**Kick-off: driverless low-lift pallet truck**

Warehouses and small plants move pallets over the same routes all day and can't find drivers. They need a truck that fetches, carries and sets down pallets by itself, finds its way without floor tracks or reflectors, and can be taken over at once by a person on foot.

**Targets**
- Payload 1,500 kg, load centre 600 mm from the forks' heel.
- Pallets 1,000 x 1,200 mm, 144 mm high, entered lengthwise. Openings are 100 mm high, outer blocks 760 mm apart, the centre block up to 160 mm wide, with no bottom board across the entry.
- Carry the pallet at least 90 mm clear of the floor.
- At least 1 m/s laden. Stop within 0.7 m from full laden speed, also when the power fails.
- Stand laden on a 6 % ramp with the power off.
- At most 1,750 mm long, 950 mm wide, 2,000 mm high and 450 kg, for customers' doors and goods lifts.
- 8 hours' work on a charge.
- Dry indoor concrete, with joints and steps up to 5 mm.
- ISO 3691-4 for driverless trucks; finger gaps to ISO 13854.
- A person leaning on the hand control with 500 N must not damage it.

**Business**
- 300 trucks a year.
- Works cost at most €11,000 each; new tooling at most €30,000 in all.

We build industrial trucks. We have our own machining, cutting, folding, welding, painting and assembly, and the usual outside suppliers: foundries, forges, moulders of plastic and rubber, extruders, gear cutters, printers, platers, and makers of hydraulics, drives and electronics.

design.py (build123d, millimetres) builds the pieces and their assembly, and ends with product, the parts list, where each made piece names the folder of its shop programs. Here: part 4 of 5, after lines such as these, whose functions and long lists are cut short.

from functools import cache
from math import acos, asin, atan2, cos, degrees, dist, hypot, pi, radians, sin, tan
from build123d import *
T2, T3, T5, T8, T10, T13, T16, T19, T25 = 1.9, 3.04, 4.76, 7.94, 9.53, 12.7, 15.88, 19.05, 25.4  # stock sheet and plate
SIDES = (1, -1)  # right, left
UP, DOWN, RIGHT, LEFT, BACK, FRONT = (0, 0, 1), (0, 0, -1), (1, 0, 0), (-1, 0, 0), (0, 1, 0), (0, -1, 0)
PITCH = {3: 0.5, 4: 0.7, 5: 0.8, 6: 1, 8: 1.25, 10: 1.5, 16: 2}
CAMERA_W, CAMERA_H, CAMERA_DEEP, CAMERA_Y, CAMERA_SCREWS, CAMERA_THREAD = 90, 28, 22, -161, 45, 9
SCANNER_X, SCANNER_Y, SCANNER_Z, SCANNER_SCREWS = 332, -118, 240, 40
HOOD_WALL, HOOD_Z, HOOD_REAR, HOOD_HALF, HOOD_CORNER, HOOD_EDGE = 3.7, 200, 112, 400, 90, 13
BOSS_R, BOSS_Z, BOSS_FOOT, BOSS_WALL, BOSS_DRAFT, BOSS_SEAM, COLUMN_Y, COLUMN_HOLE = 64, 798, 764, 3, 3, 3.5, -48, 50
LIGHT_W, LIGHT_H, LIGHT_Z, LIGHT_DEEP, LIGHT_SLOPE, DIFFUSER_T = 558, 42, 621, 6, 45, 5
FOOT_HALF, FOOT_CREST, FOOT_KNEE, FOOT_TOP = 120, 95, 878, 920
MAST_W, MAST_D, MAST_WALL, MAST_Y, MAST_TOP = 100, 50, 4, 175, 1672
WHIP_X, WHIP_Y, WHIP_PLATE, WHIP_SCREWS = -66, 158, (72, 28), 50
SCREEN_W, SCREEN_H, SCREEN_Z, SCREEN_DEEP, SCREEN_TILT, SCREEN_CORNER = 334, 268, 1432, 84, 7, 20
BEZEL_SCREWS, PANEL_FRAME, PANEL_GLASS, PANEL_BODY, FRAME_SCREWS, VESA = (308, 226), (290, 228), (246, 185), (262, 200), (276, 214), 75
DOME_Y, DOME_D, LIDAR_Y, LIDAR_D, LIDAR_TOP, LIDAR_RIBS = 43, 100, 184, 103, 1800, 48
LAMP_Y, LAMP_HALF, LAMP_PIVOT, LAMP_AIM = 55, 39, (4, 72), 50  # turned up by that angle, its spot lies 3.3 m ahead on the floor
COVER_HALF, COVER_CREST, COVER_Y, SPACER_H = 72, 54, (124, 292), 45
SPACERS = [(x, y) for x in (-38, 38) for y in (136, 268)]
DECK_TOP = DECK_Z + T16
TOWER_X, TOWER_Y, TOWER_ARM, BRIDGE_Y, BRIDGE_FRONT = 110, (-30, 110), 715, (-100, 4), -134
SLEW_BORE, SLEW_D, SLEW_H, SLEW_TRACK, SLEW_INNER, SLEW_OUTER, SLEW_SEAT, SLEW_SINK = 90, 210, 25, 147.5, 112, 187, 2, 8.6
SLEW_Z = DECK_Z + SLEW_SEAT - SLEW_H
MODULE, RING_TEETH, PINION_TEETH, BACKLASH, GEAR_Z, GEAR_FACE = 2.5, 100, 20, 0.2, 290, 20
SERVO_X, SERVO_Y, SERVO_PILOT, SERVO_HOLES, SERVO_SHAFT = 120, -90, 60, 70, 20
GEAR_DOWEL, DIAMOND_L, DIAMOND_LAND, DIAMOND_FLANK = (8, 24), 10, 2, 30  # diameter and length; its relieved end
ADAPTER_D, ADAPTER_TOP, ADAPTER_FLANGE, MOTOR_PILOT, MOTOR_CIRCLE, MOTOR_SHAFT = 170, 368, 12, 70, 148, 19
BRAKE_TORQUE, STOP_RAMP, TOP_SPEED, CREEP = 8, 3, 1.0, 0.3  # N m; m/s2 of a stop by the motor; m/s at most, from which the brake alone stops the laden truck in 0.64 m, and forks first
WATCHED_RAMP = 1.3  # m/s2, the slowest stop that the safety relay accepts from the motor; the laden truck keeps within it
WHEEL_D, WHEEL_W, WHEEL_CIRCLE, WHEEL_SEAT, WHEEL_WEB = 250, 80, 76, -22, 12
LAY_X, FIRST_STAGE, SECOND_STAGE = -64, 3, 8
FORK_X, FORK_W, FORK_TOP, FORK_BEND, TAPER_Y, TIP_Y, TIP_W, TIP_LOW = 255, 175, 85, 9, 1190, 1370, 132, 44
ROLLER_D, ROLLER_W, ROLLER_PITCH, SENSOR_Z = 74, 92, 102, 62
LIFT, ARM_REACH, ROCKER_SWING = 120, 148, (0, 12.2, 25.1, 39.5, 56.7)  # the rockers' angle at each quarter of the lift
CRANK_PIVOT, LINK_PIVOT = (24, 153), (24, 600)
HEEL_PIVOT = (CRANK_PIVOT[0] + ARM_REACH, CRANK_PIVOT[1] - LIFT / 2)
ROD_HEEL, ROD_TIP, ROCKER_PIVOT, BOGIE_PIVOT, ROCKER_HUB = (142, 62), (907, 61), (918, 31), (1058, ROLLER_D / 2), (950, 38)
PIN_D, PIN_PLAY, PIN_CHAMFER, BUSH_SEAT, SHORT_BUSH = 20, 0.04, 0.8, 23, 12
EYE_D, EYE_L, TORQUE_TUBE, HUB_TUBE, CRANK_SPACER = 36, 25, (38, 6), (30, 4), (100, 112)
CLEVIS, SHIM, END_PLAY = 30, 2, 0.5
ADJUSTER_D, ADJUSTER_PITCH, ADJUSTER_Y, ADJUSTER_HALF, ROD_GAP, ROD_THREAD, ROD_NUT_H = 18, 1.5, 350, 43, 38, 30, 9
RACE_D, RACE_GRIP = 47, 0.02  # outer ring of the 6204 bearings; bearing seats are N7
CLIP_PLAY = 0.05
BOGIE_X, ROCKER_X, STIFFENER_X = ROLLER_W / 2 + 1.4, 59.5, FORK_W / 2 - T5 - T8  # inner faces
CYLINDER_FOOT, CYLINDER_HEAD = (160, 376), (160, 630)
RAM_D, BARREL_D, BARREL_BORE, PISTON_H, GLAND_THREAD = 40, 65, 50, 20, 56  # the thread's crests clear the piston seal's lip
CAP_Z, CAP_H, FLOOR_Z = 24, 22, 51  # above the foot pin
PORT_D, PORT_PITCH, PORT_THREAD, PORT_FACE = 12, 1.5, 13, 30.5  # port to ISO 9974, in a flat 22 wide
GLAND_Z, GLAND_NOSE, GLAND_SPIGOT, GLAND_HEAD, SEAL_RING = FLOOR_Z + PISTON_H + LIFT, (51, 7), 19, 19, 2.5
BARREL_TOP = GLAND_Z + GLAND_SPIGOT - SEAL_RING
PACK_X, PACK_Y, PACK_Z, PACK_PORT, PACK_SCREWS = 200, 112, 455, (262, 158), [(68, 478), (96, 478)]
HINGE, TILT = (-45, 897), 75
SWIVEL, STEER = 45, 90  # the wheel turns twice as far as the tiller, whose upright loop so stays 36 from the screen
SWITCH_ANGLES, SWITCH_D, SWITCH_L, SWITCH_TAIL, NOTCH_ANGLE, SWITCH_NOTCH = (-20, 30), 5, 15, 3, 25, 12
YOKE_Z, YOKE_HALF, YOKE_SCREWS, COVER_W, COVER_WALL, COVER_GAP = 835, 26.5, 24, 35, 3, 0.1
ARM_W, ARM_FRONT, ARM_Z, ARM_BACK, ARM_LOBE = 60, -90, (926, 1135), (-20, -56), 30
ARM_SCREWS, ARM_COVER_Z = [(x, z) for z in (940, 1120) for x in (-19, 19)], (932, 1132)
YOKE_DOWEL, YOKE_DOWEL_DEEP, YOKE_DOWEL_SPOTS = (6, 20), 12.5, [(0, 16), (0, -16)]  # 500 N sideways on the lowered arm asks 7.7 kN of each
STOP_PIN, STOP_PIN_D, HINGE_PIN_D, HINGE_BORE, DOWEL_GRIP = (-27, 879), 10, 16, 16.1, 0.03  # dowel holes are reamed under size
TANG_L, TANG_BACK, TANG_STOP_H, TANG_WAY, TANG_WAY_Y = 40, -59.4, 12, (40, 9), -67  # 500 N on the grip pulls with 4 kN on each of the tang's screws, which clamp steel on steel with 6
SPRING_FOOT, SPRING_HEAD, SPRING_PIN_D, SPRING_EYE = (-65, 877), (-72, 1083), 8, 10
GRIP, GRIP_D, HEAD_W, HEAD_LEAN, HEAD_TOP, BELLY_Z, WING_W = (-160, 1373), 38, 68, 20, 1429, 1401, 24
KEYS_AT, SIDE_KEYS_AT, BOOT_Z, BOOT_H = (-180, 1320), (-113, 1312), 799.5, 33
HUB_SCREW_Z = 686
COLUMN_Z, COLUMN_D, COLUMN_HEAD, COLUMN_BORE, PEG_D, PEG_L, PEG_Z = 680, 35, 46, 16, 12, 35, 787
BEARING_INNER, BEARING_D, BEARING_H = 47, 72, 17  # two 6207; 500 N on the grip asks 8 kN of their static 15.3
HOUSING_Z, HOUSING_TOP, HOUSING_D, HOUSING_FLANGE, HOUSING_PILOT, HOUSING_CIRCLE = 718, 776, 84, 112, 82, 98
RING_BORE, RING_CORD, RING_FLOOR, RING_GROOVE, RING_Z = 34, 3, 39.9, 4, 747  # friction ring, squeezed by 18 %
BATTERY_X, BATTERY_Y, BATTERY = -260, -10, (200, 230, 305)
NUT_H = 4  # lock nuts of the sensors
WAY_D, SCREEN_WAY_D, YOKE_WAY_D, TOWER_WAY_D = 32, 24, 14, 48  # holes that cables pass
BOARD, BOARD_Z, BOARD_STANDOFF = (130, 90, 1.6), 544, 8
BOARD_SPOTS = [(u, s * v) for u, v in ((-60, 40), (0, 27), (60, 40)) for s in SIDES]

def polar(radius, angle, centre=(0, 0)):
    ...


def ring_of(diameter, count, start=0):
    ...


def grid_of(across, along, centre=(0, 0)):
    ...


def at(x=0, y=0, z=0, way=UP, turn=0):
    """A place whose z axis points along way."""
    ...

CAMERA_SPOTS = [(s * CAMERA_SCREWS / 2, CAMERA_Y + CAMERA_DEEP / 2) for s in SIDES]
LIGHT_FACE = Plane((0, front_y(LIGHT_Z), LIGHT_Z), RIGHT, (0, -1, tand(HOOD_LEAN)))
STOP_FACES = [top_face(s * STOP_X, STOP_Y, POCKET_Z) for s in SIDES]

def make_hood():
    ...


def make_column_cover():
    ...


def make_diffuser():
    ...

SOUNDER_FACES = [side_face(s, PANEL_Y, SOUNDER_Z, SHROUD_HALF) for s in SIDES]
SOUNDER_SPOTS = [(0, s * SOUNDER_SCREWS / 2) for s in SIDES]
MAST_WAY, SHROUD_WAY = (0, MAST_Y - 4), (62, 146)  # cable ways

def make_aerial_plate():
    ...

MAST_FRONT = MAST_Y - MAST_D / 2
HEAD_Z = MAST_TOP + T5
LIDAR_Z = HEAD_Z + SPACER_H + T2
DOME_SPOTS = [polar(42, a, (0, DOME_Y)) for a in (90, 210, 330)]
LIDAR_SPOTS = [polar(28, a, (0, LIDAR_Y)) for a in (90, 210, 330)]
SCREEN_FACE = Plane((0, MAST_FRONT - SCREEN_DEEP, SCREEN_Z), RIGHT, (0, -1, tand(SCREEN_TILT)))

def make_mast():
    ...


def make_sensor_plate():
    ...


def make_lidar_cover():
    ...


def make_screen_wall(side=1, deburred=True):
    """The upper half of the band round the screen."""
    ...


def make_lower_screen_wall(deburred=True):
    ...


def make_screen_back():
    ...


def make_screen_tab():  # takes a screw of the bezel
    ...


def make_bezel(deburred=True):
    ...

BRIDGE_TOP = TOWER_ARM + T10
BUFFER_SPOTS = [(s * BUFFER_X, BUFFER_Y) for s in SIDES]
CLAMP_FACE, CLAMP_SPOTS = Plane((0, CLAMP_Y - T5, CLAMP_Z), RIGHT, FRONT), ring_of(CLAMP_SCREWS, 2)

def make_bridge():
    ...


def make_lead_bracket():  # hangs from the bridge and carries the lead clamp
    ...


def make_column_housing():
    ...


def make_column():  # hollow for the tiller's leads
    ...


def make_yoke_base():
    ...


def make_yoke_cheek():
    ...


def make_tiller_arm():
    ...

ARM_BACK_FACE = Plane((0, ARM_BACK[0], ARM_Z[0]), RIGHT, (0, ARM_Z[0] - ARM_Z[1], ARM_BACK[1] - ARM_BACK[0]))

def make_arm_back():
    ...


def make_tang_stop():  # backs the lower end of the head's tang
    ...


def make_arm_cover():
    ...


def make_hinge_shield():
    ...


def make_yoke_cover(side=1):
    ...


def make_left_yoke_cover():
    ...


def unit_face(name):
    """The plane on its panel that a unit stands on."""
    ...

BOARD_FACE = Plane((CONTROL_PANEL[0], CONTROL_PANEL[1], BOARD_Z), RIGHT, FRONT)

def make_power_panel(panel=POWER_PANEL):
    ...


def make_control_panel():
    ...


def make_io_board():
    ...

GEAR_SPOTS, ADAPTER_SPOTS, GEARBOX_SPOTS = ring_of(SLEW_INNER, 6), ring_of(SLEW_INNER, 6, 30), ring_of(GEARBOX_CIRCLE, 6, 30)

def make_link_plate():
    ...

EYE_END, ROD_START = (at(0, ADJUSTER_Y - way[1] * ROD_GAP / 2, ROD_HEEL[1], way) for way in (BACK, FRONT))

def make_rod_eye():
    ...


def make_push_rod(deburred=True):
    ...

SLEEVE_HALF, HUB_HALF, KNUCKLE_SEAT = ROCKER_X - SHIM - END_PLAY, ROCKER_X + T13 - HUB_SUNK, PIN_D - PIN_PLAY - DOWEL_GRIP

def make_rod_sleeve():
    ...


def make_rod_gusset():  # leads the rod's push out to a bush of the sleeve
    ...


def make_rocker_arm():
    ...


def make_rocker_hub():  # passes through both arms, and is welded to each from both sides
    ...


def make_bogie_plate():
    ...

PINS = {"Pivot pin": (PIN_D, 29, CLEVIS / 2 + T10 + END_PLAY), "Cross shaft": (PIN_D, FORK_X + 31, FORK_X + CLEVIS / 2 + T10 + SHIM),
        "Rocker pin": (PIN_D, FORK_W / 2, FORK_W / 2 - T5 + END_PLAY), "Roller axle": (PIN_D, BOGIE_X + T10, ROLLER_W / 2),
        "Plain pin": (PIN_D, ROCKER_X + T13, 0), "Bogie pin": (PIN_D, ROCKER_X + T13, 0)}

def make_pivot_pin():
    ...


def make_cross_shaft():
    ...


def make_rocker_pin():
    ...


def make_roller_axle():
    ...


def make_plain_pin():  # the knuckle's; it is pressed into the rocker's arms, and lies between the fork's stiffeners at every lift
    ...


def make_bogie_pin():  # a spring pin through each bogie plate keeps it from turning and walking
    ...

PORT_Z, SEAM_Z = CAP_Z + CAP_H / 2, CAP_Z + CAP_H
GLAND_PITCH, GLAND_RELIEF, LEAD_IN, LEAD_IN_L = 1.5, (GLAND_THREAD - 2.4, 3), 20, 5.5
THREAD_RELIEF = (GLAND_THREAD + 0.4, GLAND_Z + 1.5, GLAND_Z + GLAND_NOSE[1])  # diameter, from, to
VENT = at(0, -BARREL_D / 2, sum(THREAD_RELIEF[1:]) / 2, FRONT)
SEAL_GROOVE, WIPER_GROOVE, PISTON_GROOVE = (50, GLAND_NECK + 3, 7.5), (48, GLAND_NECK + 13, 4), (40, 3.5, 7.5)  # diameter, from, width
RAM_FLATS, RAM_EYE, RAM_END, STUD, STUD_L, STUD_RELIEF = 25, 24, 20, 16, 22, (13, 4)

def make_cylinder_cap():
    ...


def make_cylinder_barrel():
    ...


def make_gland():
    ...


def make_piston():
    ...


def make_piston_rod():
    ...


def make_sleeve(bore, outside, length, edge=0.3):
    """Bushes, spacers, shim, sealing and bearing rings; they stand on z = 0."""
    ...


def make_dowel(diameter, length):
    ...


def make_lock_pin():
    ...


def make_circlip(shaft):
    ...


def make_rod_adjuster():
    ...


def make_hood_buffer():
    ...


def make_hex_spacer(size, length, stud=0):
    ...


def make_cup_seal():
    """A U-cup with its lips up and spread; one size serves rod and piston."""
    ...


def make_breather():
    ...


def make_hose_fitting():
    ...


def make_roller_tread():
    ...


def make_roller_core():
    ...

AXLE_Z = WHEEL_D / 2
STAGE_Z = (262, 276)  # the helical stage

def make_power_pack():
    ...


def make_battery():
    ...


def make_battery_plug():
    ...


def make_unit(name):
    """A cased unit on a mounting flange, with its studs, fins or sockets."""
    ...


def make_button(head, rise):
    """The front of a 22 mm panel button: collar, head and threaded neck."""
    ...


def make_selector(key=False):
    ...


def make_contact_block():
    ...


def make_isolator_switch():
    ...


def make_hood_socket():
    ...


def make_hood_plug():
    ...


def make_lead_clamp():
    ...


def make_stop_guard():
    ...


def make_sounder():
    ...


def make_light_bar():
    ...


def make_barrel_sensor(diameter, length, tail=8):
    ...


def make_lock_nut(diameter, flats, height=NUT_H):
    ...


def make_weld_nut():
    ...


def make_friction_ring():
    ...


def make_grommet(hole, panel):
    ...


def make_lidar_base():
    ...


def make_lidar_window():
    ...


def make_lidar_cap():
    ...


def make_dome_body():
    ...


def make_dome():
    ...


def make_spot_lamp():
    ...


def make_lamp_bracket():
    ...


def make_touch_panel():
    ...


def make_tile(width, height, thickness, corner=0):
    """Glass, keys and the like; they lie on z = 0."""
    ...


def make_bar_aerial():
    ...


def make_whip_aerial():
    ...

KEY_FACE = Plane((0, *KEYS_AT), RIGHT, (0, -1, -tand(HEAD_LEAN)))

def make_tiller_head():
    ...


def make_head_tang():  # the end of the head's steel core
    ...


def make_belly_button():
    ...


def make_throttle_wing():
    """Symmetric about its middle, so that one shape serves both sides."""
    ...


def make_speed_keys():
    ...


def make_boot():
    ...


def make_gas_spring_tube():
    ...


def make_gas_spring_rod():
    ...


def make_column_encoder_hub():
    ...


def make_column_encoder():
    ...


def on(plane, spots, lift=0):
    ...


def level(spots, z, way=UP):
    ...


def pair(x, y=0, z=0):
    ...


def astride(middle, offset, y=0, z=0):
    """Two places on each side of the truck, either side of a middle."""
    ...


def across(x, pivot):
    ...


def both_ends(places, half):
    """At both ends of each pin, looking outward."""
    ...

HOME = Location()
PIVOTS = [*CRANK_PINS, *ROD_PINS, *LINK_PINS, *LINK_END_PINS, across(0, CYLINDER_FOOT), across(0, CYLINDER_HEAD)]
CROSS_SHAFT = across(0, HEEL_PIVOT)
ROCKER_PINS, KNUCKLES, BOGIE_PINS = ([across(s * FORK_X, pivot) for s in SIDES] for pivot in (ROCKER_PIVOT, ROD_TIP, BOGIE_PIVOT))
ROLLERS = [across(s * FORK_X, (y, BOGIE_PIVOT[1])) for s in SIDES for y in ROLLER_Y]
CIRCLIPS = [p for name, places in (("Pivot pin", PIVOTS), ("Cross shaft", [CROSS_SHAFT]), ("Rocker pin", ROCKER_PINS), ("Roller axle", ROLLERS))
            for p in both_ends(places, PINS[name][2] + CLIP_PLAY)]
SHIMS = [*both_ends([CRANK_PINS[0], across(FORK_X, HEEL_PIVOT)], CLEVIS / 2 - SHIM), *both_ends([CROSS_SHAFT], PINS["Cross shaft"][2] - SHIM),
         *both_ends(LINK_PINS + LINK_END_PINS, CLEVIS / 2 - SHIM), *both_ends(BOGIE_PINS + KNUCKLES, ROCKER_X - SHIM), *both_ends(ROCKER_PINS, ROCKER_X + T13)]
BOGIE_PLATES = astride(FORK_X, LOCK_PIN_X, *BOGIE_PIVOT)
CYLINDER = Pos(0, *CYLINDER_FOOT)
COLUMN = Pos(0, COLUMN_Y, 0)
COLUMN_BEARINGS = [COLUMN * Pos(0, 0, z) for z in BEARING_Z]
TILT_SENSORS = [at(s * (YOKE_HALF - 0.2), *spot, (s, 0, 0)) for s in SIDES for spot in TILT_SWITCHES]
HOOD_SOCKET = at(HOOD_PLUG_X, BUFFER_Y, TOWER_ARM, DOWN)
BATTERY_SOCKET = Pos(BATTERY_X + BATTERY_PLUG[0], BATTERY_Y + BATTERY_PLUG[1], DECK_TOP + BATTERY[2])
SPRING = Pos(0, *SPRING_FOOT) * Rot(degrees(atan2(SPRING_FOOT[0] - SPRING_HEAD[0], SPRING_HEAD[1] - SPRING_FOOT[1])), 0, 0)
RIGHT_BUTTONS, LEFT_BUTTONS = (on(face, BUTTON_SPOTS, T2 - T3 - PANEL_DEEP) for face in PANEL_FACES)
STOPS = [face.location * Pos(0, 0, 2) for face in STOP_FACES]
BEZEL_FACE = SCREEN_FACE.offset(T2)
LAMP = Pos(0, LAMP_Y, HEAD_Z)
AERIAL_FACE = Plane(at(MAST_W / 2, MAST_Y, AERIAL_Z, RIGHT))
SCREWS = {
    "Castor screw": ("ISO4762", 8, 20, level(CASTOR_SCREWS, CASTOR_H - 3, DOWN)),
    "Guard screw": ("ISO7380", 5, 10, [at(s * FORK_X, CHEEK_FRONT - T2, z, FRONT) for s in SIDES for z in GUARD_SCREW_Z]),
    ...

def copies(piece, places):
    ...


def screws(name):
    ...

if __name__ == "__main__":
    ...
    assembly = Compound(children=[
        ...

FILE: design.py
        CROSS_SHAFT * make_cross_shaft(),  # Cross shaft-1
        *copies(make_link_plate(), astride(TOWER_X, (CLEVIS + T10) / 2)),  # Link plate
        *copies(make_pivot_pin(), PIVOTS),  # Pivot pin
        *copies(make_sleeve(PIN_D, BUSH_SEAT, EYE_L), [*[p * Pos(0, 0, -EYE_L / 2) for p in PIVOTS], *both_ends([CROSS_SHAFT], FORK_X - EYE_L / 2)]),  # Pivot bush
        *copies(make_circlip(PIN_D), CIRCLIPS),  # Circlip
        *copies(make_sleeve(PIN_D + 0.05, 28, SHIM, 0.1), SHIMS),  # Shim ring
        *copies(make_rod_eye(), pair(FORK_X)),  # Rod eye
        *copies(make_rod_adjuster(), [at(s * FORK_X, ADJUSTER_Y, ROD_HEEL[1], BACK) for s in SIDES]),  # Rod adjuster
        *copies(make_lock_nut(ADJUSTER_D, 27, ROD_NUT_H), [p * EYE_END * Pos(0, 0, ROD_NUT_H) for p in pair(FORK_X)]),  # Eye nut
        *copies(make_lock_nut(ADJUSTER_D, 27, ROD_NUT_H), [p * ROD_START * Pos(0, 0, ROD_NUT_H) for p in pair(FORK_X)]),  # Rod nut
        *copies(make_push_rod(), pair(FORK_X)),  # Push rod
        *copies(make_rod_sleeve(), KNUCKLES),  # Rod sleeve
        *copies(make_rod_gusset(), [p * Rot(0, turn, 0) for p in pair(FORK_X, *ROD_TIP) for turn in (0, 180)]),  # Rod gusset
        *copies(make_sleeve(PIN_D, BUSH_SEAT, SHORT_BUSH), both_ends(KNUCKLES, SLEEVE_HALF - SHORT_BUSH)),  # Knuckle bush
        *copies(make_rocker_arm(), astride(FORK_X, ROCKER_X + T13 / 2)),  # Rocker arm
        *copies(make_rocker_hub(), [across(s * FORK_X, ROCKER_HUB) for s in SIDES]),  # Rocker hub
        *copies(make_sleeve(PIN_D, BUSH_SEAT, SHORT_BUSH), both_ends([p for two in zip(ROCKER_PINS, BOGIE_PINS) for p in two], ROCKER_X + T13 - SHORT_BUSH)),  # Rocker bush
        *copies(make_rocker_pin(), ROCKER_PINS),  # Rocker pin
        *copies(make_bogie_plate(), BOGIE_PLATES),  # Bogie plate
        *copies(make_plain_pin(), KNUCKLES),  # Plain pin
        *copies(make_bogie_pin(), [p * Rot(0, 0, 90) for p in BOGIE_PINS]),  # Bogie pin
        *copies(make_lock_pin(), BOGIE_PLATES),  # Lock pin
        *copies(make_roller_axle(), ROLLERS),  # Roller axle
        *copies(make_roller_core(), ROLLERS),  # Roller core
        *copies(make_roller_tread(), ROLLERS),  # Roller tread
        *copies(make_sleeve(28.7, RACE_D, 14), both_ends(ROLLERS, ROLLER_W / 2 - 14)),  # Roller bearing outer
        *copies(make_sleeve(PIN_D, 28.6, 14), both_ends(ROLLERS, ROLLER_W / 2 - 14)),  # Roller bearing inner

        CYLINDER * make_cylinder_cap(),  # Cylinder cap-1
        CYLINDER * make_cylinder_barrel(),  # Cylinder barrel-1
        CYLINDER * make_gland(),  # Gland-1
        CYLINDER * Pos(0, 0, BARREL_TOP) * make_sleeve(GLAND_THREAD + 0.3, GLAND_THREAD + 8, SEAL_RING),  # Sealing ring-1
        CYLINDER * at(z=SEAL_GROOVE[1] + SEAL_GROOVE[2], way=DOWN) * make_cup_seal(),  # Rod seal-1
        CYLINDER * Pos(0, 0, WIPER_GROOVE[1]) * make_sleeve(RAM_D - 1, WIPER_GROOVE[0], WIPER_GROOVE[2]),  # Wiper-1
        CYLINDER * VENT * make_breather(),  # Breather-1
        CYLINDER * Pos(0, 0, FLOOR_Z) * make_piston(),  # Piston-1
        CYLINDER * at(z=FLOOR_Z + PISTON_GROOVE[1] + PISTON_GROOVE[2], way=DOWN) * make_cup_seal(),  # Piston seal-1
        CYLINDER * Pos(0, 0, FLOOR_Z + PISTON_H) * make_piston_rod(),  # Piston rod-1
        *copies(make_hose_fitting(), [CYLINDER * at(PORT_FACE, 0, PORT_Z, RIGHT), at(*PACK_PORT, PACK_Z, DOWN)]),  # Hose fitting
        HOME * make_power_pack(),  # Power pack-1
        *screws("Pack screw"),  # Pack screw

        Pos(BATTERY_X, BATTERY_Y, DECK_TOP) * make_battery(),  # Battery-1
        BATTERY_SOCKET * make_battery_plug(),  # Battery plug-1
        *screws("Battery screw"),  # Battery screw
        HOME * make_power_panel(),  # Power panel-1
        HOME * make_control_panel(),  # Control panel-1
        *screws("Panel screw"),  # Panel screw
        unit_face("Traction drive").location * make_unit("Traction drive"),  # Traction drive-1
        unit_face("Steering drive").location * make_unit("Steering drive"),  # Steering drive-1
        unit_face("Converter").location * make_unit("Converter"),  # Converter-1
        unit_face("Contactor").location * make_unit("Contactor"),  # Contactor-1
        unit_face("Fuse holder").location * make_unit("Fuse holder"),  # Fuse holder-1
        unit_face("Branch fuses").location * make_unit("Branch fuses"),  # Branch fuses-1
        unit_face("Computer").location * make_unit("Computer"),  # Computer-1
        unit_face("Network switch").location * make_unit("Network switch"),  # Network switch-1
        unit_face("Safety relay").location * make_unit("Safety relay"),  # Safety relay-1
        unit_face("Junction box").location * make_unit("Junction box"),  # Junction box-1
        *screws("Unit screw"),  # Unit screw
        *copies(make_hex_spacer(3, BOARD_STANDOFF, 4.5), on(BOARD_FACE, BOARD_SPOTS)),  # Board standoff
        BOARD_FACE.offset(BOARD_STANDOFF).location * make_io_board(),  # IO board-1
        *screws("Board screw"),  # Board screw
        RIGHT_BUTTONS[0] * make_selector(key=True),  # Key switch-1
        RIGHT_BUTTONS[1] * make_selector(),  # Mode selector-1
        RIGHT_BUTTONS[2] * make_button(28, 13),  # Start button-1
        RIGHT_BUTTONS[3] * make_button(40, 28),  # Halt button-1
        RIGHT_BUTTONS[4] * make_button(28, 13),  # Reset button-1
        LEFT_BUTTONS[0] * make_button(40, 28),  # Isolator-1
        LEFT_BUTTONS[0] * Pos(0, 0, -T2) * make_isolator_switch(),  # Isolator switch-1
        *copies(make_button(28, 15), LEFT_BUTTONS[1:3]),  # Service socket
        *copies(make_button(28, 15), LEFT_BUTTONS[3:]),  # Charging socket
        *copies(make_contact_block(), [*[p * Pos(0, 0, -T2) for p in RIGHT_BUTTONS + LEFT_BUTTONS[1:]], *[f.offset(-HOOD_WALL).location for f in STOP_FACES]]),  # Contact block
        *copies(make_sounder(), [face.offset(-T3).location for face in SOUNDER_FACES]),  # Sounder
        *screws("Sounder screw"),  # Sounder screw

        HOME * make_hood(),  # Hood-1
        *screws("Hood screw"),  # Hood screw
        *copies(make_hood_buffer(), level(BUFFER_SPOTS, BRIDGE_TOP)),  # Hood buffer
        HOOD_SOCKET * make_hood_socket(),  # Hood socket-1
        HOOD_SOCKET * make_hood_plug(),  # Hood plug-1
        HOME * make_column_cover(),  # Column cover-1
        *screws("Column cover screw"),  # Column cover screw
        LIGHT_FACE.offset(-LIGHT_DEEP).location * make_light_bar(),  # Light bar-1
        LIGHT_FACE.offset(1 - DIFFUSER_T).location * make_diffuser(),  # Diffuser-1
        *copies(make_stop_guard(), [face.location * Rot(0, 0, turn) for face, turn in zip(STOP_FACES, (35, -35))]),  # Stop guard
        *copies(make_button(40, 28), STOPS),  # Emergency stop

        HOME * make_mast(),  # Mast-1
        HOME * make_sensor_plate(),  # Sensor plate-1
        *copies(make_grommet(WAY_D, T5), [at(0, MAST_Y, HEAD_Z), at(*MAST_WAY, FOOT_TOP - T5, DOWN)]),  # Mast grommet
        Pos(0, 0, FOOT_TOP) * make_aerial_plate(),  # Aerial plate-1
        *screws("Aerial plate screw"),  # Aerial plate screw
        Pos(WHIP_X, WHIP_Y, FOOT_TOP + T2) * make_whip_aerial(),  # Whip aerial-1
        AERIAL_FACE.location * make_bar_aerial(),  # Bar aerial-1
        *screws("Aerial screw"),  # Aerial screw
        HOME * make_screen_back(),  # Screen back-1
        HOME * make_screen_wall(),  # Screen wall-1
        HOME * make_lower_screen_wall(),  # Lower screen wall-1
        *copies(make_screen_tab(), on(SCREEN_FACE, grid_of(*BEZEL_SCREWS))),  # Screen tab
        *screws("Screen screw"),  # Screen screw
        at(0, MAST_FRONT - T3, SCREEN_Z, FRONT) * make_grommet(SCREEN_WAY_D, T3 + MAST_WALL),  # Screen grommet-1
        SCREEN_FACE.location * make_bezel(),  # Bezel-1
        BEZEL_FACE.location * make_touch_panel(),  # Touch panel-1
        BEZEL_FACE.offset(3).location * make_tile(*PANEL_GLASS, 2),  # Touch glass-1
        *screws("Frame screw"),  # Frame screw
        *screws("Bezel screw"),  # Bezel screw
        *copies(make_hex_spacer(5, SPACER_H), level(SPACERS, HEAD_Z)),  # Lidar spacer
        *screws("Spacer screw"),  # Spacer screw
        HOME * make_lidar_cover(),  # Lidar cover-1
        *screws("Cover screw"),  # Cover screw
        Pos(0, LIDAR_Y, LIDAR_Z) * make_lidar_base(),  # Lidar base-1
        Pos(0, LIDAR_Y, LIDAR_Z) * make_lidar_window(),  # Lidar window-1
        Pos(0, LIDAR_Y, LIDAR_TOP) * make_lidar_cap(),  # Lidar cap-1
        *screws("Lidar screw"),  # Lidar screw
        Pos(0, DOME_Y, MAST_TOP) * make_dome_body(),  # Dome body-1
        Pos(0, DOME_Y, MAST_TOP) * make_dome(),  # Dome-1
        *screws("Dome screw"),  # Dome screw
        LAMP * make_lamp_bracket(),  # Lamp bracket-1
        LAMP * make_spot_lamp(),  # Spot lamp-1
        *screws("Lamp screw"),  # Lamp screw
        *screws("Lamp pivot screw"),  # Lamp pivot screw

        HOME * make_bridge(),  # Bridge-1
        *screws("Bridge screw"),  # Bridge screw
        CLAMP_FACE.location * make_lead_bracket(),  # Lead bracket-1
        CLAMP_FACE.location * make_lead_clamp(),  # Lead clamp-1
        *screws("Clamp screw"),  # Clamp screw
        COLUMN * make_column_housing(),  # Column housing-1
        *screws("Housing screw"),  # Housing screw
        *copies(make_sleeve(BEARING_INNER + 0.1, BEARING_D, BEARING_H, 1.1), COLUMN_BEARINGS),  # Column bearing outer
        *copies(make_sleeve(COLUMN_D, BEARING_INNER, BEARING_H, 1.1), COLUMN_BEARINGS),  # Column bearing inner
        COLUMN * make_column(),  # Column-1
        COLUMN * at(z=HOUSING_Z - CLIP_PLAY, way=DOWN) * make_circlip(COLUMN_D),  # Column circlip-1
        COLUMN * Pos(0, 0, RING_Z) * make_friction_ring(),  # Friction ring-1
        COLUMN * at(0, COLUMN_BORE / 2, PEG_Z, BACK) * make_dowel(PEG_D, PEG_L),  # Stop peg-1
        COLUMN * Pos(0, 0, TOWER_ARM) * make_column_encoder(),  # Column encoder-1
        COLUMN * Pos(0, 0, HUB_SCREW_Z) * make_column_encoder_hub(),  # Column encoder hub-1
        *screws("Hub screw"),  # Hub screw
        *screws("Column encoder screw"),  # Column encoder screw
        COLUMN * Pos(0, 0, BOOT_Z) * make_boot(),  # Boot-1
        COLUMN * Pos(0, 0, YOKE_Z) * make_yoke_base(),  # Yoke base-1
        *copies(make_yoke_cheek(), pair(YOKE_HALF - T8 / 2)),  # Yoke cheek
        *screws("Yoke screw"),  # Yoke screw
        *copies(make_dowel(*YOKE_DOWEL), [COLUMN * Pos(x, y, YOKE_Z - YOKE_DOWEL_DEEP) for x, y in YOKE_DOWEL_SPOTS]),  # Yoke dowel
        COLUMN * Pos(0, 0, YOKE_Z + T8) * make_grommet(YOKE_WAY_D, T8),  # Yoke grommet-1
        *copies(make_barrel_sensor(SWITCH_D, SWITCH_L, SWITCH_TAIL), TILT_SENSORS),  # Tilt switch
        *copies(make_lock_nut(SWITCH_D, 8), [p * Pos(0, 0, 0.2 - T8) for p in TILT_SENSORS]),  # Tilt switch nut
        across(-ARM_W / 2, STOP_PIN) * make_dowel(STOP_PIN_D, ARM_W),  # Tiller stop pin-1
        across(-ARM_W / 2, HINGE) * make_dowel(HINGE_PIN_D, ARM_W),  # Hinge pin-1
        HOME * make_tiller_arm(),  # Tiller arm-1
        ARM_BACK_FACE.location * make_arm_back(),  # Arm back-1
        Pos(0, TANG_BACK + 0.2, ARM_Z[1] - TANG_L) * make_tang_stop(),  # Tang stop-1
        *copies(make_weld_nut(), [at(x, ARM_FRONT + T3, z, BACK) for x, z in ARM_SCREWS[:2]]),  # Weld nut
        HOME * make_arm_cover(),  # Arm cover-1
        HOME * make_hinge_shield(),  # Hinge shield-1
        *screws("Arm screw"),  # Arm screw
        *screws("Head screw"),  # Head screw
        HOME * make_yoke_cover(),  # Yoke cover-1
        HOME * make_left_yoke_cover(),  # Left yoke cover-1
        *screws("Yoke cover screw"),  # Yoke cover screw
        SPRING * make_gas_spring_rod(),  # Gas spring rod-1
        SPRING * make_gas_spring_tube(),  # Gas spring tube-1
        across(-25, SPRING_FOOT) * make_dowel(SPRING_PIN_D, 50),  # Spring foot pin-1
        across(-ARM_W / 2, SPRING_HEAD) * make_dowel(SPRING_PIN_D, ARM_W),  # Spring head pin-1
        *copies(make_sleeve(8.2, 12, 13), both_ends([across(0, SPRING_FOOT)], SPRING_EYE / 2 + 0.3)),  # Foot spacer
        *copies(make_sleeve(8.2, 12, 21.5), both_ends([across(0, SPRING_HEAD)], SPRING_EYE / 2 + 0.2)),  # Head spacer
        HOME * make_tiller_head(),  # Tiller head-1
        HOME * make_head_tang(),  # Head tang-1
        HOME * make_belly_button(),  # Belly button-1
        *copies(make_throttle_wing(), pair((HEAD_W + WING_W) / 2 + 0.3, *GRIP)),  # Throttle wing
        KEY_FACE.location * Pos(0, 42, 0) * make_speed_keys(),  # Speed keys-1
        *copies(make_tile(16, 15, 2, 3), on(KEY_FACE, grid_of(21, 22, (0, 0)))),  # Number key
        KEY_FACE.location * Pos(-10.5, -34, 0) * make_tile(17, 16, 2, 3),  # Off key-1
        KEY_FACE.location * Pos(10.5, -34, 0) * make_tile(17, 16, 2, 3),  # On key-1
        *copies(make_tile(12, 20, 3, 3), [at(s * HEAD_W / 2, *polar(12, 105 + turn, SIDE_KEYS_AT), (s, 0, 0), 15 * s) for s in SIDES for turn in (0, 180)]),  # Lift key
        KEY_FACE.location * Pos(0, -70, 0) * make_tile(32, 30, 1, 2),  # Tiller display-1
    ])

    # ------------------------------------------------------------ product

    BLACK, WHITE, STEEL, S235, S355 = "#26282c paint", "white paint", "ground steel", "mild steel S235", "structural steel S355"

    def made(material, finish, *names):
        return {name: {"folder": name.lower().replace(" ", "_"), "material": material, "finish": finish} for name in names}

    def bought(name, finish, grams, material="steel", threads=()):
        return {"bought": name, "finish": finish, "grams": grams, "material": material, **({"threads": list(threads)} if threads else {})}

    def thread(size, start, way, length, male=False, pitch=None):
        return {"male": male, "d": size, "pitch": pitch or PITCH[size], "from": list(start), "to": [p + length * w for p, w in zip(start, way)]}

    def tapped(size, spots, z, way, length):
        return [thread(size, (x, y, z), way, length) for x, y in spots]

    def n(name, *numbers):
        return [f"{name}-{k}" for k in numbers or (1,)]

    def each(name, count=None):
        return n(name, *range(1, 1 + (count or len(SCREWS[name][3]))))

    def one(*names):
        return [f"{name}-1" for name in names]

    def share(name, size, k):
        """The k-th lot of that size among a piece's copies."""
        return n(name, *range(size * (k - 1) + 1, size * k + 1))

    def join(kind, a, others):
        return [[a, b, kind] for b in others]

    def paired(kind, these, those):
        return [[a, b, kind] for a, b in zip(these, those)]

    def hinge(name, parent, child, place, axis, **more):
        return {"name": name, "type": "hinge", "on": parent, "moves": child, "at": list(place), "axis": list(axis), **more}

    def put(what, way, travel):
        return {"put": what, "from": list(way), "travel": travel}

    def steer_in(what, *moves):
        return {"put": what, "path": [list(m) for m in moves]}

    def drive_in(name, *numbers):
        """Steps for a set of screws, each along its own axis."""
        steps = {}
        for k, place in enumerate(SCREWS[name][3], 1):
            if not numbers or k in numbers:
                steps.setdefault(tuple(round(v, 4) for v in Plane(place).z_dir), []).append(f"{name}-{k}")
        return [put(names, way, SCREWS[name][2] + 6) for way, names in steps.items()]

    def group(name, *steps):
        return {"group": name, "steps": list(steps)}

    def first(*what):
        return {"put": list(what)}

    def clips(k):
        return [put(n("Circlip", 2 * k - 1), RIGHT, 14), put(n("Circlip", 2 * k), LEFT, 14)]

    def pinned(k, way, *onward):
        return [steer_in(n("Pivot pin", k), (55 * way[0], 0, 0), *onward), *clips(k)]

    NECK = [thread(22, (0, 0, 0), DOWN, 14, True, 1.5)]
    # The castors stand at mid travel with 0.3 kN each, so over a 4 mm dip the drive wheel keeps 2.2 of its 2.5 kN; that travel is no joint here
    CASTOR = "sprung swivel castor, top plate 100 x 85, 100 x 40 polyurethane, 300 kg on its bump stop, 10 mm of travel at 40 N/mm from 100 N"
    SLEW = "bolted crossed roller bearing 90 x 210 x 25, static 76.8 kN"
    GEARBOX = "helical and bevel wheel gearbox 24:1, 400 N m, wheel load 1000 kg"
    MOTOR = f"brushless traction motor 48 V, 1.5 kW at 2200 rpm, 2750 rpm at most, with {BRAKE_TORQUE} N m spring brake and two-channel encoder"
    WHEEL = "polyurethane drive wheel 250 x 80, 5 holes, 1200 kg"
    SERVO = "servo gear motor 48 V 400 W 3400 rpm with planetary gearbox 20:1 and brake"
    ENCODER = "two-channel multi-turn absolute safety encoder 58 mm, shaft 10 with flat, CANopen, 24 V"
    ROLLER = f"polyurethane load roller {ROLLER_D} x {ROLLER_W} for 6204 bearings, 500 kg"
    SCANNER, LIDAR, DOME = "2D safety lidar 270 degrees with switched fields, 24 V 3 W", "16-line 3D lidar, 24 V 9 W", "hemispherical 3D lidar, 24 V 12 W"
    TOUCH, LAMP_UNIT = "touch screen 12.1 inch, panel mount, 24 V 15 W", "blue LED spot lamp 24 V 8 W with bracket"
    TILLER = "CAN tiller head 24 V with steel tang, throttle wings, keypad, display, and belly button with two positive-opening contacts on a lead of their own"
    GAS_SPRING = "gas spring with eyes 8/18, stroke 50, length 210, 700 N"
    COLUMN_ENCODER = "hollow-shaft absolute encoder, bore 35, with set screw, 24 V"
    COLUMN_BEARING = "deep groove ball bearing 6207-2RS, 35 x 72 x 17, static 15.3 kN"
    BATTERY_UNIT = "lithium iron phosphate battery 48 V 50 Ah with management, protection, thermistor, 125 A fuse, and keyed 160 A connector with data contacts and two 40 A charging contacts, dead until a charger is on"
    RELAY = ("programmable safety relay 24 V, PL e: 32 inputs, four timed two-channel outputs, a quick-stop output, four outputs for scanner fields and two for lamps; "
             f"it monitors steering angle, a stop ramp of {WATCHED_RAMP} m/s2 or steeper, {TOP_SPEED} m/s at most and {CREEP} m/s forks first")
    LIFTING_EYE = "swivel lifting eye M10 with captive screw, 400 kg in any direction"  # two legs at 45 degrees pull 280 kg on the left one
    ISOLATOR = "battery isolator 48 V 125 A with auxiliary contact, 22 mm, 40 mm knob"

    pieces = {
        **made(S235, BLACK, "Skirt", "Skirt top", "Gear guard", "Side guard", "Scanner shelf", "Rear frame", "Side post", "Shroud", "Side panel", "Hood tab", "Eye pad", "Mast foot", "Foot wall",
               "Mast", "Sensor plate", "Screen back", "Screen wall", "Lower screen wall", "Screen tab", "Bezel", "Camera funnel", "Camera block", "Bridge", "Yoke base", "Yoke cheek",
               "Gap guard", "Battery stop", "Lead bracket", "Switch target", "Lead conduit", "Arm cover", "Hinge shield"),
        **made(S355, BLACK, "Deck", "Cheek", "Tower", "Pivot eye", "Foot lug", "Apron", "Fork", "Fork tip", "Fork nose", "Stiffener", "Heel lug", "Link lug", "Head lug", "Crank plate",
               "Crank spacer", "Torque tube", "Link plate", "Rod eye", "Push rod", "Rod sleeve", "Rod gusset", "Rocker arm", "Rocker hub", "Bogie plate", "Cylinder cap", "Cylinder barrel",
               "Tiller arm", "Arm back", "Tang stop"),
        **made("hardened shaft steel", STEEL, *PINS),
        **made("steel C45", "blackened steel", "Ring gear", "Steering pinion", "Encoder pinion"),
        **made("steel 42CrMo4", "blackened steel", "Column", "Column housing"),  # tempered
        **made("steel C45", "chrome", "Piston rod"),
        **made("cast iron", "cast iron", "Gland", "Piston"),
        **made("aluminium 6061-T6", "aluminium", "Motor adapter"),
        **made("aluminium 5052-H32", "aluminium", "Power panel", "Control panel", "Aerial plate"),
        **made(S235, WHITE, "Lidar cover"),
        **made(S235, "zinc steel", "Castor shim"),
        **made("ABS", "#0a8fdc plastic", "Hood", "Column cover"),
        **made("acrylic", "white plastic", "Diffuser"),
        **made("PA12", "#26282c plastic", "Yoke cover", "Left yoke cover"),
        **made("FR4", "green plastic", "IO board"),
        **{name: {"bought": f"{standard} M{size}x{length}", "finish": "blackened steel" if name == "Hood screw" else "zinc steel"} for name, (standard, size, length, _) in SCREWS.items()},
        **{name: bought(f"hardened dowel pin {d} m6 x {length}, steel, ISO 8734", STEEL, grams) for name, d, length, grams in (
            ("Stop peg", PEG_D, PEG_L, 31), ("Yoke dowel", *YOKE_DOWEL, 4.4), ("Tiller stop pin", STOP_PIN_D, ARM_W, 37), ("Hinge pin", HINGE_PIN_D, ARM_W, 95), ("Spring foot pin", SPRING_PIN_D, 50, 20), ("Spring head pin", SPRING_PIN_D, ARM_W, 24))},
        "Gear dowel": bought(f"hardened diamond locating pin {GEAR_DOWEL[0]} m6 x {GEAR_DOWEL[1]}, relieved over {DIAMOND_L}, steel", STEEL, 8),
        "Friction ring": {"bought": f"ORING {RING_BORE}x{RING_CORD}", "material": "rubber NBR"},
        "Weld nut": bought("square weld nut M5 to DIN 928", BLACK, 2, threads=[thread(5, (0, 0, 0), UP, 4.2)]),
        "Roller bearing outer": {"bought": "BEARING 6204"}, "Roller bearing inner": {"bought": "BEARING 6204"},
        "Column bearing outer": bought(COLUMN_BEARING, STEEL, 190, "bearing steel"), "Column bearing inner": bought(COLUMN_BEARING, STEEL, 100, "bearing steel"),
        "Pivot bush": bought("wrapped composite bush 20 x 23 x 25", "tin-plated steel", 19),
        "Rocker bush": bought("wrapped composite bush 20 x 23 x 12", "tin-plated steel", 9),
        "Knuckle bush": bought("wrapped composite bush 20 x 23 x 12", "tin-plated steel", 9),
        "Circlip": bought("retaining ring 20 x 1.2 to DIN 471", "blackened spring steel", 1.3, "spring steel") | {"flexible": True},
        "Column circlip": bought("retaining ring 35 x 1.5 to DIN 471", "blackened spring steel", 4, "spring steel") | {"flexible": True},
        "Lock pin": bought("slotted spring pin 4 x 30, heavy, ISO 8752", "blackened spring steel", 1.8, "spring steel"),
        "Shim ring": bought("shim ring 20 x 28 x 2, steel, DIN 988", "steel", 4.7),
        "Rod adjuster": bought("adjusting stud M18 x 1.5, right-hand and left-hand, 86 long, 22 hexagon, class 8.8", "zinc steel", 170,
                               threads=[thread(ADJUSTER_D, (0, 0, -way[2] * ADJUSTER_HALF), way, ADJUSTER_HALF - 6, True, ADJUSTER_PITCH) for way in (UP, DOWN)]),
        **{name: bought(f"thin nut M18 x 1.5 to ISO 8675, {hand}", "zinc steel", 27, threads=[thread(ADJUSTER_D, (0, 0, 0), DOWN, ROD_NUT_H, pitch=ADJUSTER_PITCH)])
           for name, hand in (("Eye nut", "left-hand"), ("Rod nut", "right-hand"))},
        "Hood buffer": bought("rubber buffer 30 x 40 with stud M8 x 10", "black rubber", 45, "rubber NR", [thread(8, (0, 0, 0), DOWN, 10, True)]),
        "Hood socket": bought("keyed 8-pole M12 socket with M16 x 1.5 panel thread, 30 V 2 A", "nickel", 20, "brass", [thread(16, (0, 0, 0), DOWN, 15, True, 1.5), thread(12, (0, 0, 4), DOWN, 9, pitch=1)]),
        "Hood plug": bought("keyed 8-pole M12 plug, moulded on its lead, 30 V 2 A", "black plastic", 22, "PA6", [thread(12, (0, 0, -4), UP, 8, True, 1)]),
        "Lead clamp": bought("split cable clamp with rubber inserts for nine leads", "black plastic", 45, "PA6"),

        "Foot spacer": bought("spacer sleeve 8.2 x 12 x 13", "black plastic", 1, "PA6"), "Head spacer": bought("spacer sleeve 8.2 x 12 x 21.5", "black plastic", 1.5, "PA6"),
        "Eye bolt": bought(LIFTING_EYE, "zinc steel", 27, threads=[thread(10, (0, 0, 0), DOWN, 17, True)]), "Eye ring": bought(LIFTING_EYE, "zinc steel", 73),
        "Lidar spacer": bought("hexagon standoff M5 x 45, tapped through", "zinc steel", 16, threads=[thread(5, (0, 0, SPACER_H), DOWN, SPACER_H)]),
        "Board standoff": bought("hexagon standoff M3 x 8, male and female", "brass", 1.5, "brass", [thread(3, (0, 0, BOARD_STANDOFF), DOWN, 6), thread(3, (0, 0, 0), DOWN, 4.5, True)]),
        "Sealing ring": bought("copper sealing ring DIN 7603 56 x 64 x 2.5", "copper", 16, "copper"),
        "Rod seal": bought("U-cup rod seal 40 x 50 x 7.5, 160 bar", "black rubber", 5, "rubber NBR"),
        "Piston seal": bought("U-cup piston seal 40 x 50 x 7.5, 160 bar", "black rubber", 5, "rubber NBR"),
        "Breather": bought("sintered bronze breather M5", "brass", 2, "brass", [thread(5, (0, 0, 0), DOWN, 3.5, True)]),
        "Wiper": bought("rod wiper 40 x 48 x 4", "black rubber", 3, "rubber NBR"),
        "Hose fitting": bought("hydraulic hose fitting M12 x 1.5, DN6, with face seal", "zinc steel", 55, threads=[thread(PORT_D, (0, 0, 0), DOWN, 11, True, PORT_PITCH)]),
        "Castor plate": bought(CASTOR, "zinc steel", 350), "Castor fork": bought(CASTOR, "zinc steel", 550), "Castor wheel": bought(CASTOR, "#d9824a plastic", 800, "polyurethane"),
        "Roller core": bought(ROLLER, "cast iron", 700), "Roller tread": bought(ROLLER, "#e8935a plastic", 280, "polyurethane"),
        "Drive rim": bought(WHEEL, "cast iron", 5200), "Drive tyre": bought(WHEEL, "#d9824a plastic", 1700, "polyurethane"),
        "Slewing outer ring": bought(SLEW, STEEL, 3041, "bearing steel"),
        "Slewing inner ring": bought(SLEW, STEEL, 1859, "bearing steel", tapped(8, ring_of(SLEW_INNER, 12), 0, UP, SLEW_H)),
        "Gearbox case": bought(GEARBOX, "grey paint", 10500, "cast iron", tapped(8, GEARBOX_SPOTS, GEAR_Z, DOWN, 13)),
        "Gearbox input": bought(GEARBOX, STEEL, 140), "Gearbox lay shaft": bought(GEARBOX, STEEL, 1000),
        "Gearbox output": bought(GEARBOX, STEEL, 2600, threads=tapped(10, ring_of(WHEEL_CIRCLE, 5), WHEEL_SEAT, DOWN, 16)),
        "Motor stator": bought(MOTOR, "aluminium", 7500), "Motor rotor": bought(MOTOR, STEEL, 3500),
        "Motor brake": bought(MOTOR, "zinc steel", 1500), "Motor encoder": bought(MOTOR, "black plastic", 150, "PA6"),
        "Steering servo": bought(SERVO, "black paint", 3700), "Servo shaft": bought(SERVO, STEEL, 260),
        "Steering encoder": bought(ENCODER, "aluminium", 350, "aluminium"), "Encoder shaft": bought(ENCODER, STEEL, 50),
        "Power pack": bought("hydraulic power pack 48 V 0.8 kW, 110 bar, 4.1 l/min, 1 l tank, start solenoid, check, relief and lowering valves", "grey paint", 9500,
                             threads=[thread(PORT_D, (*PACK_PORT, PACK_Z), UP, 14, pitch=PORT_PITCH), *[thread(10, (TOWER_X + T13 / 2, y, z), RIGHT, 20) for y, z in PACK_SCREWS]]),
        "Battery": bought(BATTERY_UNIT, "dark grey paint", 28000), "Battery plug": bought(BATTERY_UNIT, "black plastic", 160, "PA6"),
        "Traction drive": bought("traction motor drive 48 V 120 A, CANopen, with quick-stop input, two-channel safe torque off, brake output and encoder repeater", "aluminium", 1300, "aluminium"),
        "Steering drive": bought("servo drive 48 V 30 A, CANopen, with two-channel safe torque off", "black paint", 450, "aluminium"),
        "Converter": bought("DC/DC converter 48 V to 24 V 10 A, fused, with key input and 30 s off-delay", "aluminium", 350, "aluminium"),
        "Contactor": bought("main contactor 48 V 125 A, 24 V coil, with mirror contact and precharge resistor", "black plastic", 550, "PBT"),
        "Fuse holder": bought("fuse holder with 100 A 80 V strip fuse", "black plastic", 90, "PBT"),
        "Branch fuses": bought("two-way fuse box with 30 A and 15 A 58 V blade fuses", "black plastic", 45, "PBT"),
        "Computer": bought("navigation computer with inertial sensor, 24 V 25 W", "dark grey paint", 950, "aluminium"),
        "Network switch": bought("Ethernet switch with powered ports and dual-band radio, 24 V 6 W", "dark grey paint", 220, "aluminium"),
        "Safety relay": bought(RELAY, "yellow plastic", 220, "PA6"),
        "Junction box": bought("passive sensor junction box, 24 V, three ports and two trunks", "black plastic", 70, "PBT"),
        "Key switch": bought("key switch 22 mm, three contacts", "black plastic", 40, "PA6", NECK), "Mode selector": bought("selector switch 22 mm, two channels", "black plastic", 20, "PA6", NECK),
        "Start button": bought("lit push button 22 mm, green", "#20c860 plastic", 15, "PA6", NECK), "Halt button": bought("latching mushroom switch 22 mm for emergency stop, 40 mm head, two channels", "#d8383c plastic", 25, "PA6", NECK),
        "Reset button": bought("lit push button 22 mm, yellow", "yellow plastic", 15, "PA6", NECK), "Isolator": bought(ISOLATOR, "#d8383c plastic", 25, "PA6", NECK),
        "Isolator switch": bought(ISOLATOR, "black plastic", 190, "PBT", [thread(22, (0, 0, 0), DOWN, 15, pitch=1.5)]),
        "Service socket": bought("capped panel socket 22 mm", "black plastic", 20, "PA6", NECK),
        "Charging socket": bought("capped single-pole panel socket 22 mm, keyed, 60 A", "black plastic", 35, "PA6", NECK),
        "Emergency stop": bought("low latching mushroom switch 22 mm for emergency stop, two channels", "#c8302c plastic", 28, "PA6", NECK),
        "Contact block": bought("fixing ring with terminal block for 22 mm panel devices", "grey plastic", 32, "PA6", [thread(22, (0, 0, 0), DOWN, 15, pitch=1.5)]),
        "Stop guard": bought("emergency stop guard 22 mm, 66 mm", "#f0c818 plastic", 20, "PA6"),
        "Sounder": bought("voice sounder 24 V 3 W", "black plastic", 70, "ABS", tapped(4, SOUNDER_SPOTS, 0, DOWN, 10)),
        "Light bar": bought("RGB LED bar 24 V 8 W, self-adhesive", "white plastic", 90, "aluminium"),
        "Contact edge": bought("pressure-sensitive safety edge 20 x 24, self-adhesive, 8.2 kohm", "#2c2c2e rubber", 650, "rubber EPDM"),
        "Rating plate": bought("self-adhesive aluminium rating plate 130 x 72 x 0.5", "aluminium", 13, "aluminium"),
        "Boot": bought("rubber bellows 95 x 33 for a 46 mm column", "black rubber", 50, "rubber NBR"),
        "Photo sensor": bought("photoelectric sensor M18, 24 V", "black plastic", 30, "PBT", [thread(18, (0, 0, 0), DOWN, 42, True, 1)]),
        "Lift switch": bought("inductive proximity switch M12, range 4 mm, 24 V", "nickel", 25, "brass", [thread(12, (0, 0, 0), DOWN, 32, True, 1)]),
        "Tilt switch": bought("short inductive proximity switch M5, flush, range 1.5 mm, normally open, 24 V", "nickel", 2, "stainless steel", [thread(SWITCH_D, (0, 0, 0), DOWN, SWITCH_L - SWITCH_TAIL, True, 0.5)]),
        "Tilt switch nut": bought("sensor lock nut M5 x 0.5", "nickel", 1, "brass", [thread(SWITCH_D, (0, 0, 0), DOWN, NUT_H, pitch=0.5)]),
        "Sensor nut": bought("sensor lock nut M18 x 1", "nickel", 7, "brass", [thread(18, (0, 0, 0), DOWN, NUT_H, pitch=1)]),
        "Switch nut": bought("sensor lock nut M12 x 1", "nickel", 4, "brass", [thread(12, (0, 0, 0), DOWN, NUT_H, pitch=1)]),
        "Shroud grommet": bought("cable grommet for a 32 mm hole in 3 mm sheet", "black rubber", 5, "rubber EPDM"),
        "Skirt grommet": bought("cable grommet for a 20 mm hole in 10 mm plate", "black rubber", 4, "rubber EPDM"),
        "Deck grommet": bought("cable grommet for a 22 mm hole in 16 mm plate", "black rubber", 5, "rubber EPDM"),
        "Mast grommet": bought("cable grommet for a 32 mm hole in 5 mm plate", "black rubber", 6, "rubber EPDM"),
        "Screen grommet": bought("cable grommet for a 24 mm hole in 7 mm plate", "black rubber", 4, "rubber EPDM"),
        "Yoke grommet": bought("cable grommet for a 14 mm hole in 8 mm plate", "black rubber", 2, "rubber EPDM"),
        "Tower grommet": bought("cable grommet for a 48 mm hole in 13 mm plate", "black rubber", 10, "rubber EPDM"),
        "Depth camera": bought("depth camera 90 x 28 x 22, 5 V 3 W", "black plastic", 90, "aluminium", tapped(4, [(x, y - CAMERA_Y) for x, y in CAMERA_SPOTS], CAMERA_H / 2, DOWN, CAMERA_THREAD)),
        "Scanner body": bought(SCANNER, "#d8b088 paint", 150, "aluminium", tapped(4, ring_of(SCANNER_SCREWS, 2), 0, DOWN, 8)), "Scanner window": bought(SCANNER, "black plastic", 50, "PC"),
        "Lidar base": bought(LIDAR, "aluminium", 450, "aluminium", tapped(4, [(x, y - LIDAR_Y) for x, y in LIDAR_SPOTS], 0, UP, 8)),
        "Lidar window": bought(LIDAR, "#0c3a3c plastic", 350, "PC"), "Lidar cap": bought(LIDAR, "aluminium", 80, "aluminium"),
        "Dome body": bought(DOME, BLACK, 750, "aluminium", tapped(4, [(x, y - DOME_Y) for x, y in DOME_SPOTS], 0, DOWN, 8)), "Dome": bought(DOME, "#08080c plastic", 150, "PC"),
        "Spot lamp": bought(LAMP_UNIT, BLACK, 280, "aluminium", [thread(5, (s * LAMP_HALF, *LAMP_PIVOT), (-s, 0, 0), 10) for s in SIDES]), "Lamp bracket": bought(LAMP_UNIT, "dark grey paint", 90),
        "Touch panel": bought(TOUCH, "#3a3d40 paint", 1900, "aluminium", tapped(3, grid_of(*FRAME_SCREWS), 0, UP, 5)), "Touch glass": bought(TOUCH, "#060608 plastic", 230, "glass"),
        "Bar aerial": bought("dual-band bar aerial, 400 mm", "white plastic", 140, "ASA"),
        "Whip aerial": bought("whip aerial with M10 stud", "black plastic", 45, "ASA", [thread(10, (0, 0, 0), DOWN, 11, True)]),
        "Column encoder": bought(COLUMN_ENCODER, "black plastic", 140, "PA6"), "Column encoder hub": bought(COLUMN_ENCODER, "aluminium", 25, "aluminium", [thread(4, (0, 24, 0), FRONT, 6.5)]),
        "Gas spring rod": bought(GAS_SPRING, "chrome", 60), "Gas spring tube": bought(GAS_SPRING, "black paint", 90),
        "Tiller head": bought(TILLER, "#2c2e32 plastic", 1420, "PA6-GF30"), "Head tang": bought(TILLER, "zinc steel", 350, threads=[thread(5, (x, ARM_FRONT + T3, z), BACK, 12) for x, z in ARM_SCREWS[2:]]),
        "Belly button": bought(TILLER, "#d8434e plastic", 40, "PA6"), "Throttle wing": bought(TILLER, "#f07820 plastic", 20, "PA6"),
        "Speed keys": bought(TILLER, "light grey plastic", 3, "PA6"), "Number key": bought(TILLER, "light grey plastic", 1, "PA6"),
        "Lift key": bought(TILLER, "#f07820 plastic", 1, "PA6"), "Off key": bought(TILLER, "#c8302c plastic", 1, "PA6"), "On key": bought(TILLER, "#18a878 plastic", 1, "PA6"), "Tiller display": bought(TILLER, "#3c443c plastic", 3, "PC"),
    }
    pieces["Gland"]["threads"] = [thread(GLAND_THREAD, (0, 0, THREAD_RELIEF[2]), UP, GLAND_SPIGOT - GLAND_NOSE[1] - GLAND_RELIEF[1], True, GLAND_PITCH)]
    pieces["Cylinder barrel"]["threads"] = [thread(GLAND_THREAD, (0, 0, BARREL_TOP), DOWN, BARREL_TOP - THREAD_RELIEF[2], pitch=GLAND_PITCH), thread(5, tuple(VENT.position), BACK, 4.3)]
    pieces["Piston"]["threads"] = [thread(STUD, (0, 0, PISTON_H + STUD_L), DOWN, STUD_L - STUD_RELIEF[1], True)]
    pieces["Piston rod"]["threads"] = [thread(STUD, (0, 0, 0), UP, STUD_L + 2 * PITCH[STUD])]
    HEAD_PARTS = [*one("Tiller head", "Head tang", "Belly button", "Speed keys", "Off key", "On key", "Tiller display"), *each("Throttle wing", 2), *each("Number key", 4), *each("Lift key", 4)]

    def pin_set(k):
        return [*n("Pivot pin", k), *share("Circlip", 2, k)]

    bodies = {
        "chassis": one("Skirt top"),
        "drive unit": [*one("Slewing inner ring", "Ring gear", "Gear dowel", "Gearbox case", "Motor adapter", "Motor stator", "Motor brake", "Motor encoder"),
                       *each("Gear screw"), *each("Gearbox screw"), *each("Adapter screw"), *each("Motor screw")],
        "drive wheel": [*one("Gearbox output", "Drive rim", "Drive tyre"), *each("Wheel screw")],
        "lay shaft": one("Gearbox lay shaft"),
        "rotor": one("Motor rotor", "Gearbox input"),
        "steering pinion": one("Servo shaft", "Steering pinion", "Pinion set screw"),
        "encoder pinion": [*one("Encoder shaft", "Encoder pinion"), "Pinion set screw-2"],
        "crank": [*one("Torque tube", "Cross shaft"), *each("Crank plate", 4), *each("Crank spacer", 2), *each("Shim ring", 6), *n("Circlip", 21, 22), *[c for k in (1, 2, 3, 4) for c in pin_set(k)]],
        "fork frame": [*one("Apron", "Junction box", "Switch target"), *each("Unit screw")[-2:], *[c for name in ("Fork", "Fork tip", "Fork nose", "Heel lug", "Link lug", "Head lug", "Rocker pin", "Lead conduit") for c in each(name, 2)],
                       *each("Stiffener", 4), *each("Photo sensor", 3), *each("Sensor nut", 3), *n("Pivot eye", 5, 6), *n("Pivot bush", 7, 8, 11, 12), *pin_set(10), *n("Circlip", *range(23, 27))],
        "cylinder": [*one("Cylinder cap", "Cylinder barrel", "Gland", "Sealing ring", "Rod seal", "Wiper", "Breather", "Hose fitting"), "Pivot eye-7", "Pivot bush-9"],
        "ram": [*one("Piston", "Piston seal", "Piston rod"), "Pivot bush-10"],
        "column": [*one("Column", "Boot", "Column circlip", "Column encoder hub", "Hub screw", "Yoke base", "Yoke grommet", "Tiller stop pin", "Hinge pin", "Yoke cover", "Left yoke cover", "Spring foot pin", "Stop peg"),
                   *each("Tilt switch", 4), *each("Tilt switch nut", 4), *each("Column bearing inner", 2), *each("Yoke cheek", 2), *each("Foot spacer", 2), *each("Yoke screw"), *each("Yoke dowel", 2), *each("Yoke cover screw")],
        "tiller": [*one("Tiller arm", "Arm back", "Tang stop", "Arm cover", "Hinge shield", "Spring head pin"), *each("Weld nut", 2), *each("Head spacer", 2), *each("Arm screw"), *each("Head screw"), *HEAD_PARTS],
        "spring rod": one("Gas spring rod"),
        "spring tube": one("Gas spring tube"),
        "lamp": [*one("Spot lamp"), *each("Lamp pivot screw")],
    }
    joints = [
        hinge("steer", "chassis", "drive unit", (0, 0, SLEW_Z), UP, range=[-STEER, STEER]),
        hinge("traction", "drive unit", "drive wheel", (0, 0, AXLE_Z), RIGHT),
        hinge("lay shaft", "drive unit", "lay shaft", (LAY_X, 0, STAGE_Z[0]), UP),
        hinge("rotor", "drive unit", "rotor", (0, 0, ADAPTER_TOP), UP),
        hinge("steering pinion", "chassis", "steering pinion", (SERVO_X, SERVO_Y, DECK_TOP), UP),
        hinge("encoder pinion", "chassis", "encoder pinion", (-SERVO_X, SERVO_Y, DECK_TOP), UP),
        hinge("cylinder foot", "chassis", "cylinder", (0, *CYLINDER_FOOT), RIGHT),
        {"name": "lift", "type": "slide", "on": "cylinder", "moves": "ram", "at": [0, *CYLINDER_HEAD], "axis": list(UP), "range": [0, LIFT]},
        hinge("crank", "chassis", "crank", (0, *CRANK_PIVOT), RIGHT),
        hinge("heel", "crank", "fork frame", (0, *HEEL_PIVOT), RIGHT),
        # The ring drags with about 1.5 N m
        hinge("tiller swivel", "chassis", "column", (0, COLUMN_Y, HOUSING_TOP), UP, range=[-SWIVEL, SWIVEL], holds_by=["Friction ring-1", "Column-1"]),
        # The gas spring pushes the arm against its upright stop; it is no clamp
        hinge("tiller tilt", "column", "tiller", (0, *HINGE), RIGHT, range=[0, TILT], holds_by=["Gas spring tube-1", "Gas spring rod-1"]),
        hinge("spring foot", "column", "spring rod", (0, *SPRING_FOOT), RIGHT),
        {"name": "gas spring", "type": "slide", "on": "spring rod", "moves": "spring tube", "at": [0, *SPRING_FOOT], "axis": list(Plane(SPRING).z_dir)},
        # The lamp is folded down for delivery; it is aimed on site and clamped by its two pivot screws
        hinge("lamp aim", "chassis", "lamp", (0, LAMP_Y + LAMP_PIVOT[0], HEAD_Z + LAMP_PIVOT[1]), LEFT, holds_by=["Lamp pivot screw-1", "Lamp bracket-1"]),
    ]
    loops = [{"between": ["ram", "fork frame"], "at": [0, *CYLINDER_HEAD], "axis": list(RIGHT)}, {"between": ["spring tube", "tiller"], "at": [0, *SPRING_HEAD], "axis": list(RIGHT)}]
    wheels = [["traction", "Drive tyre-1"]]
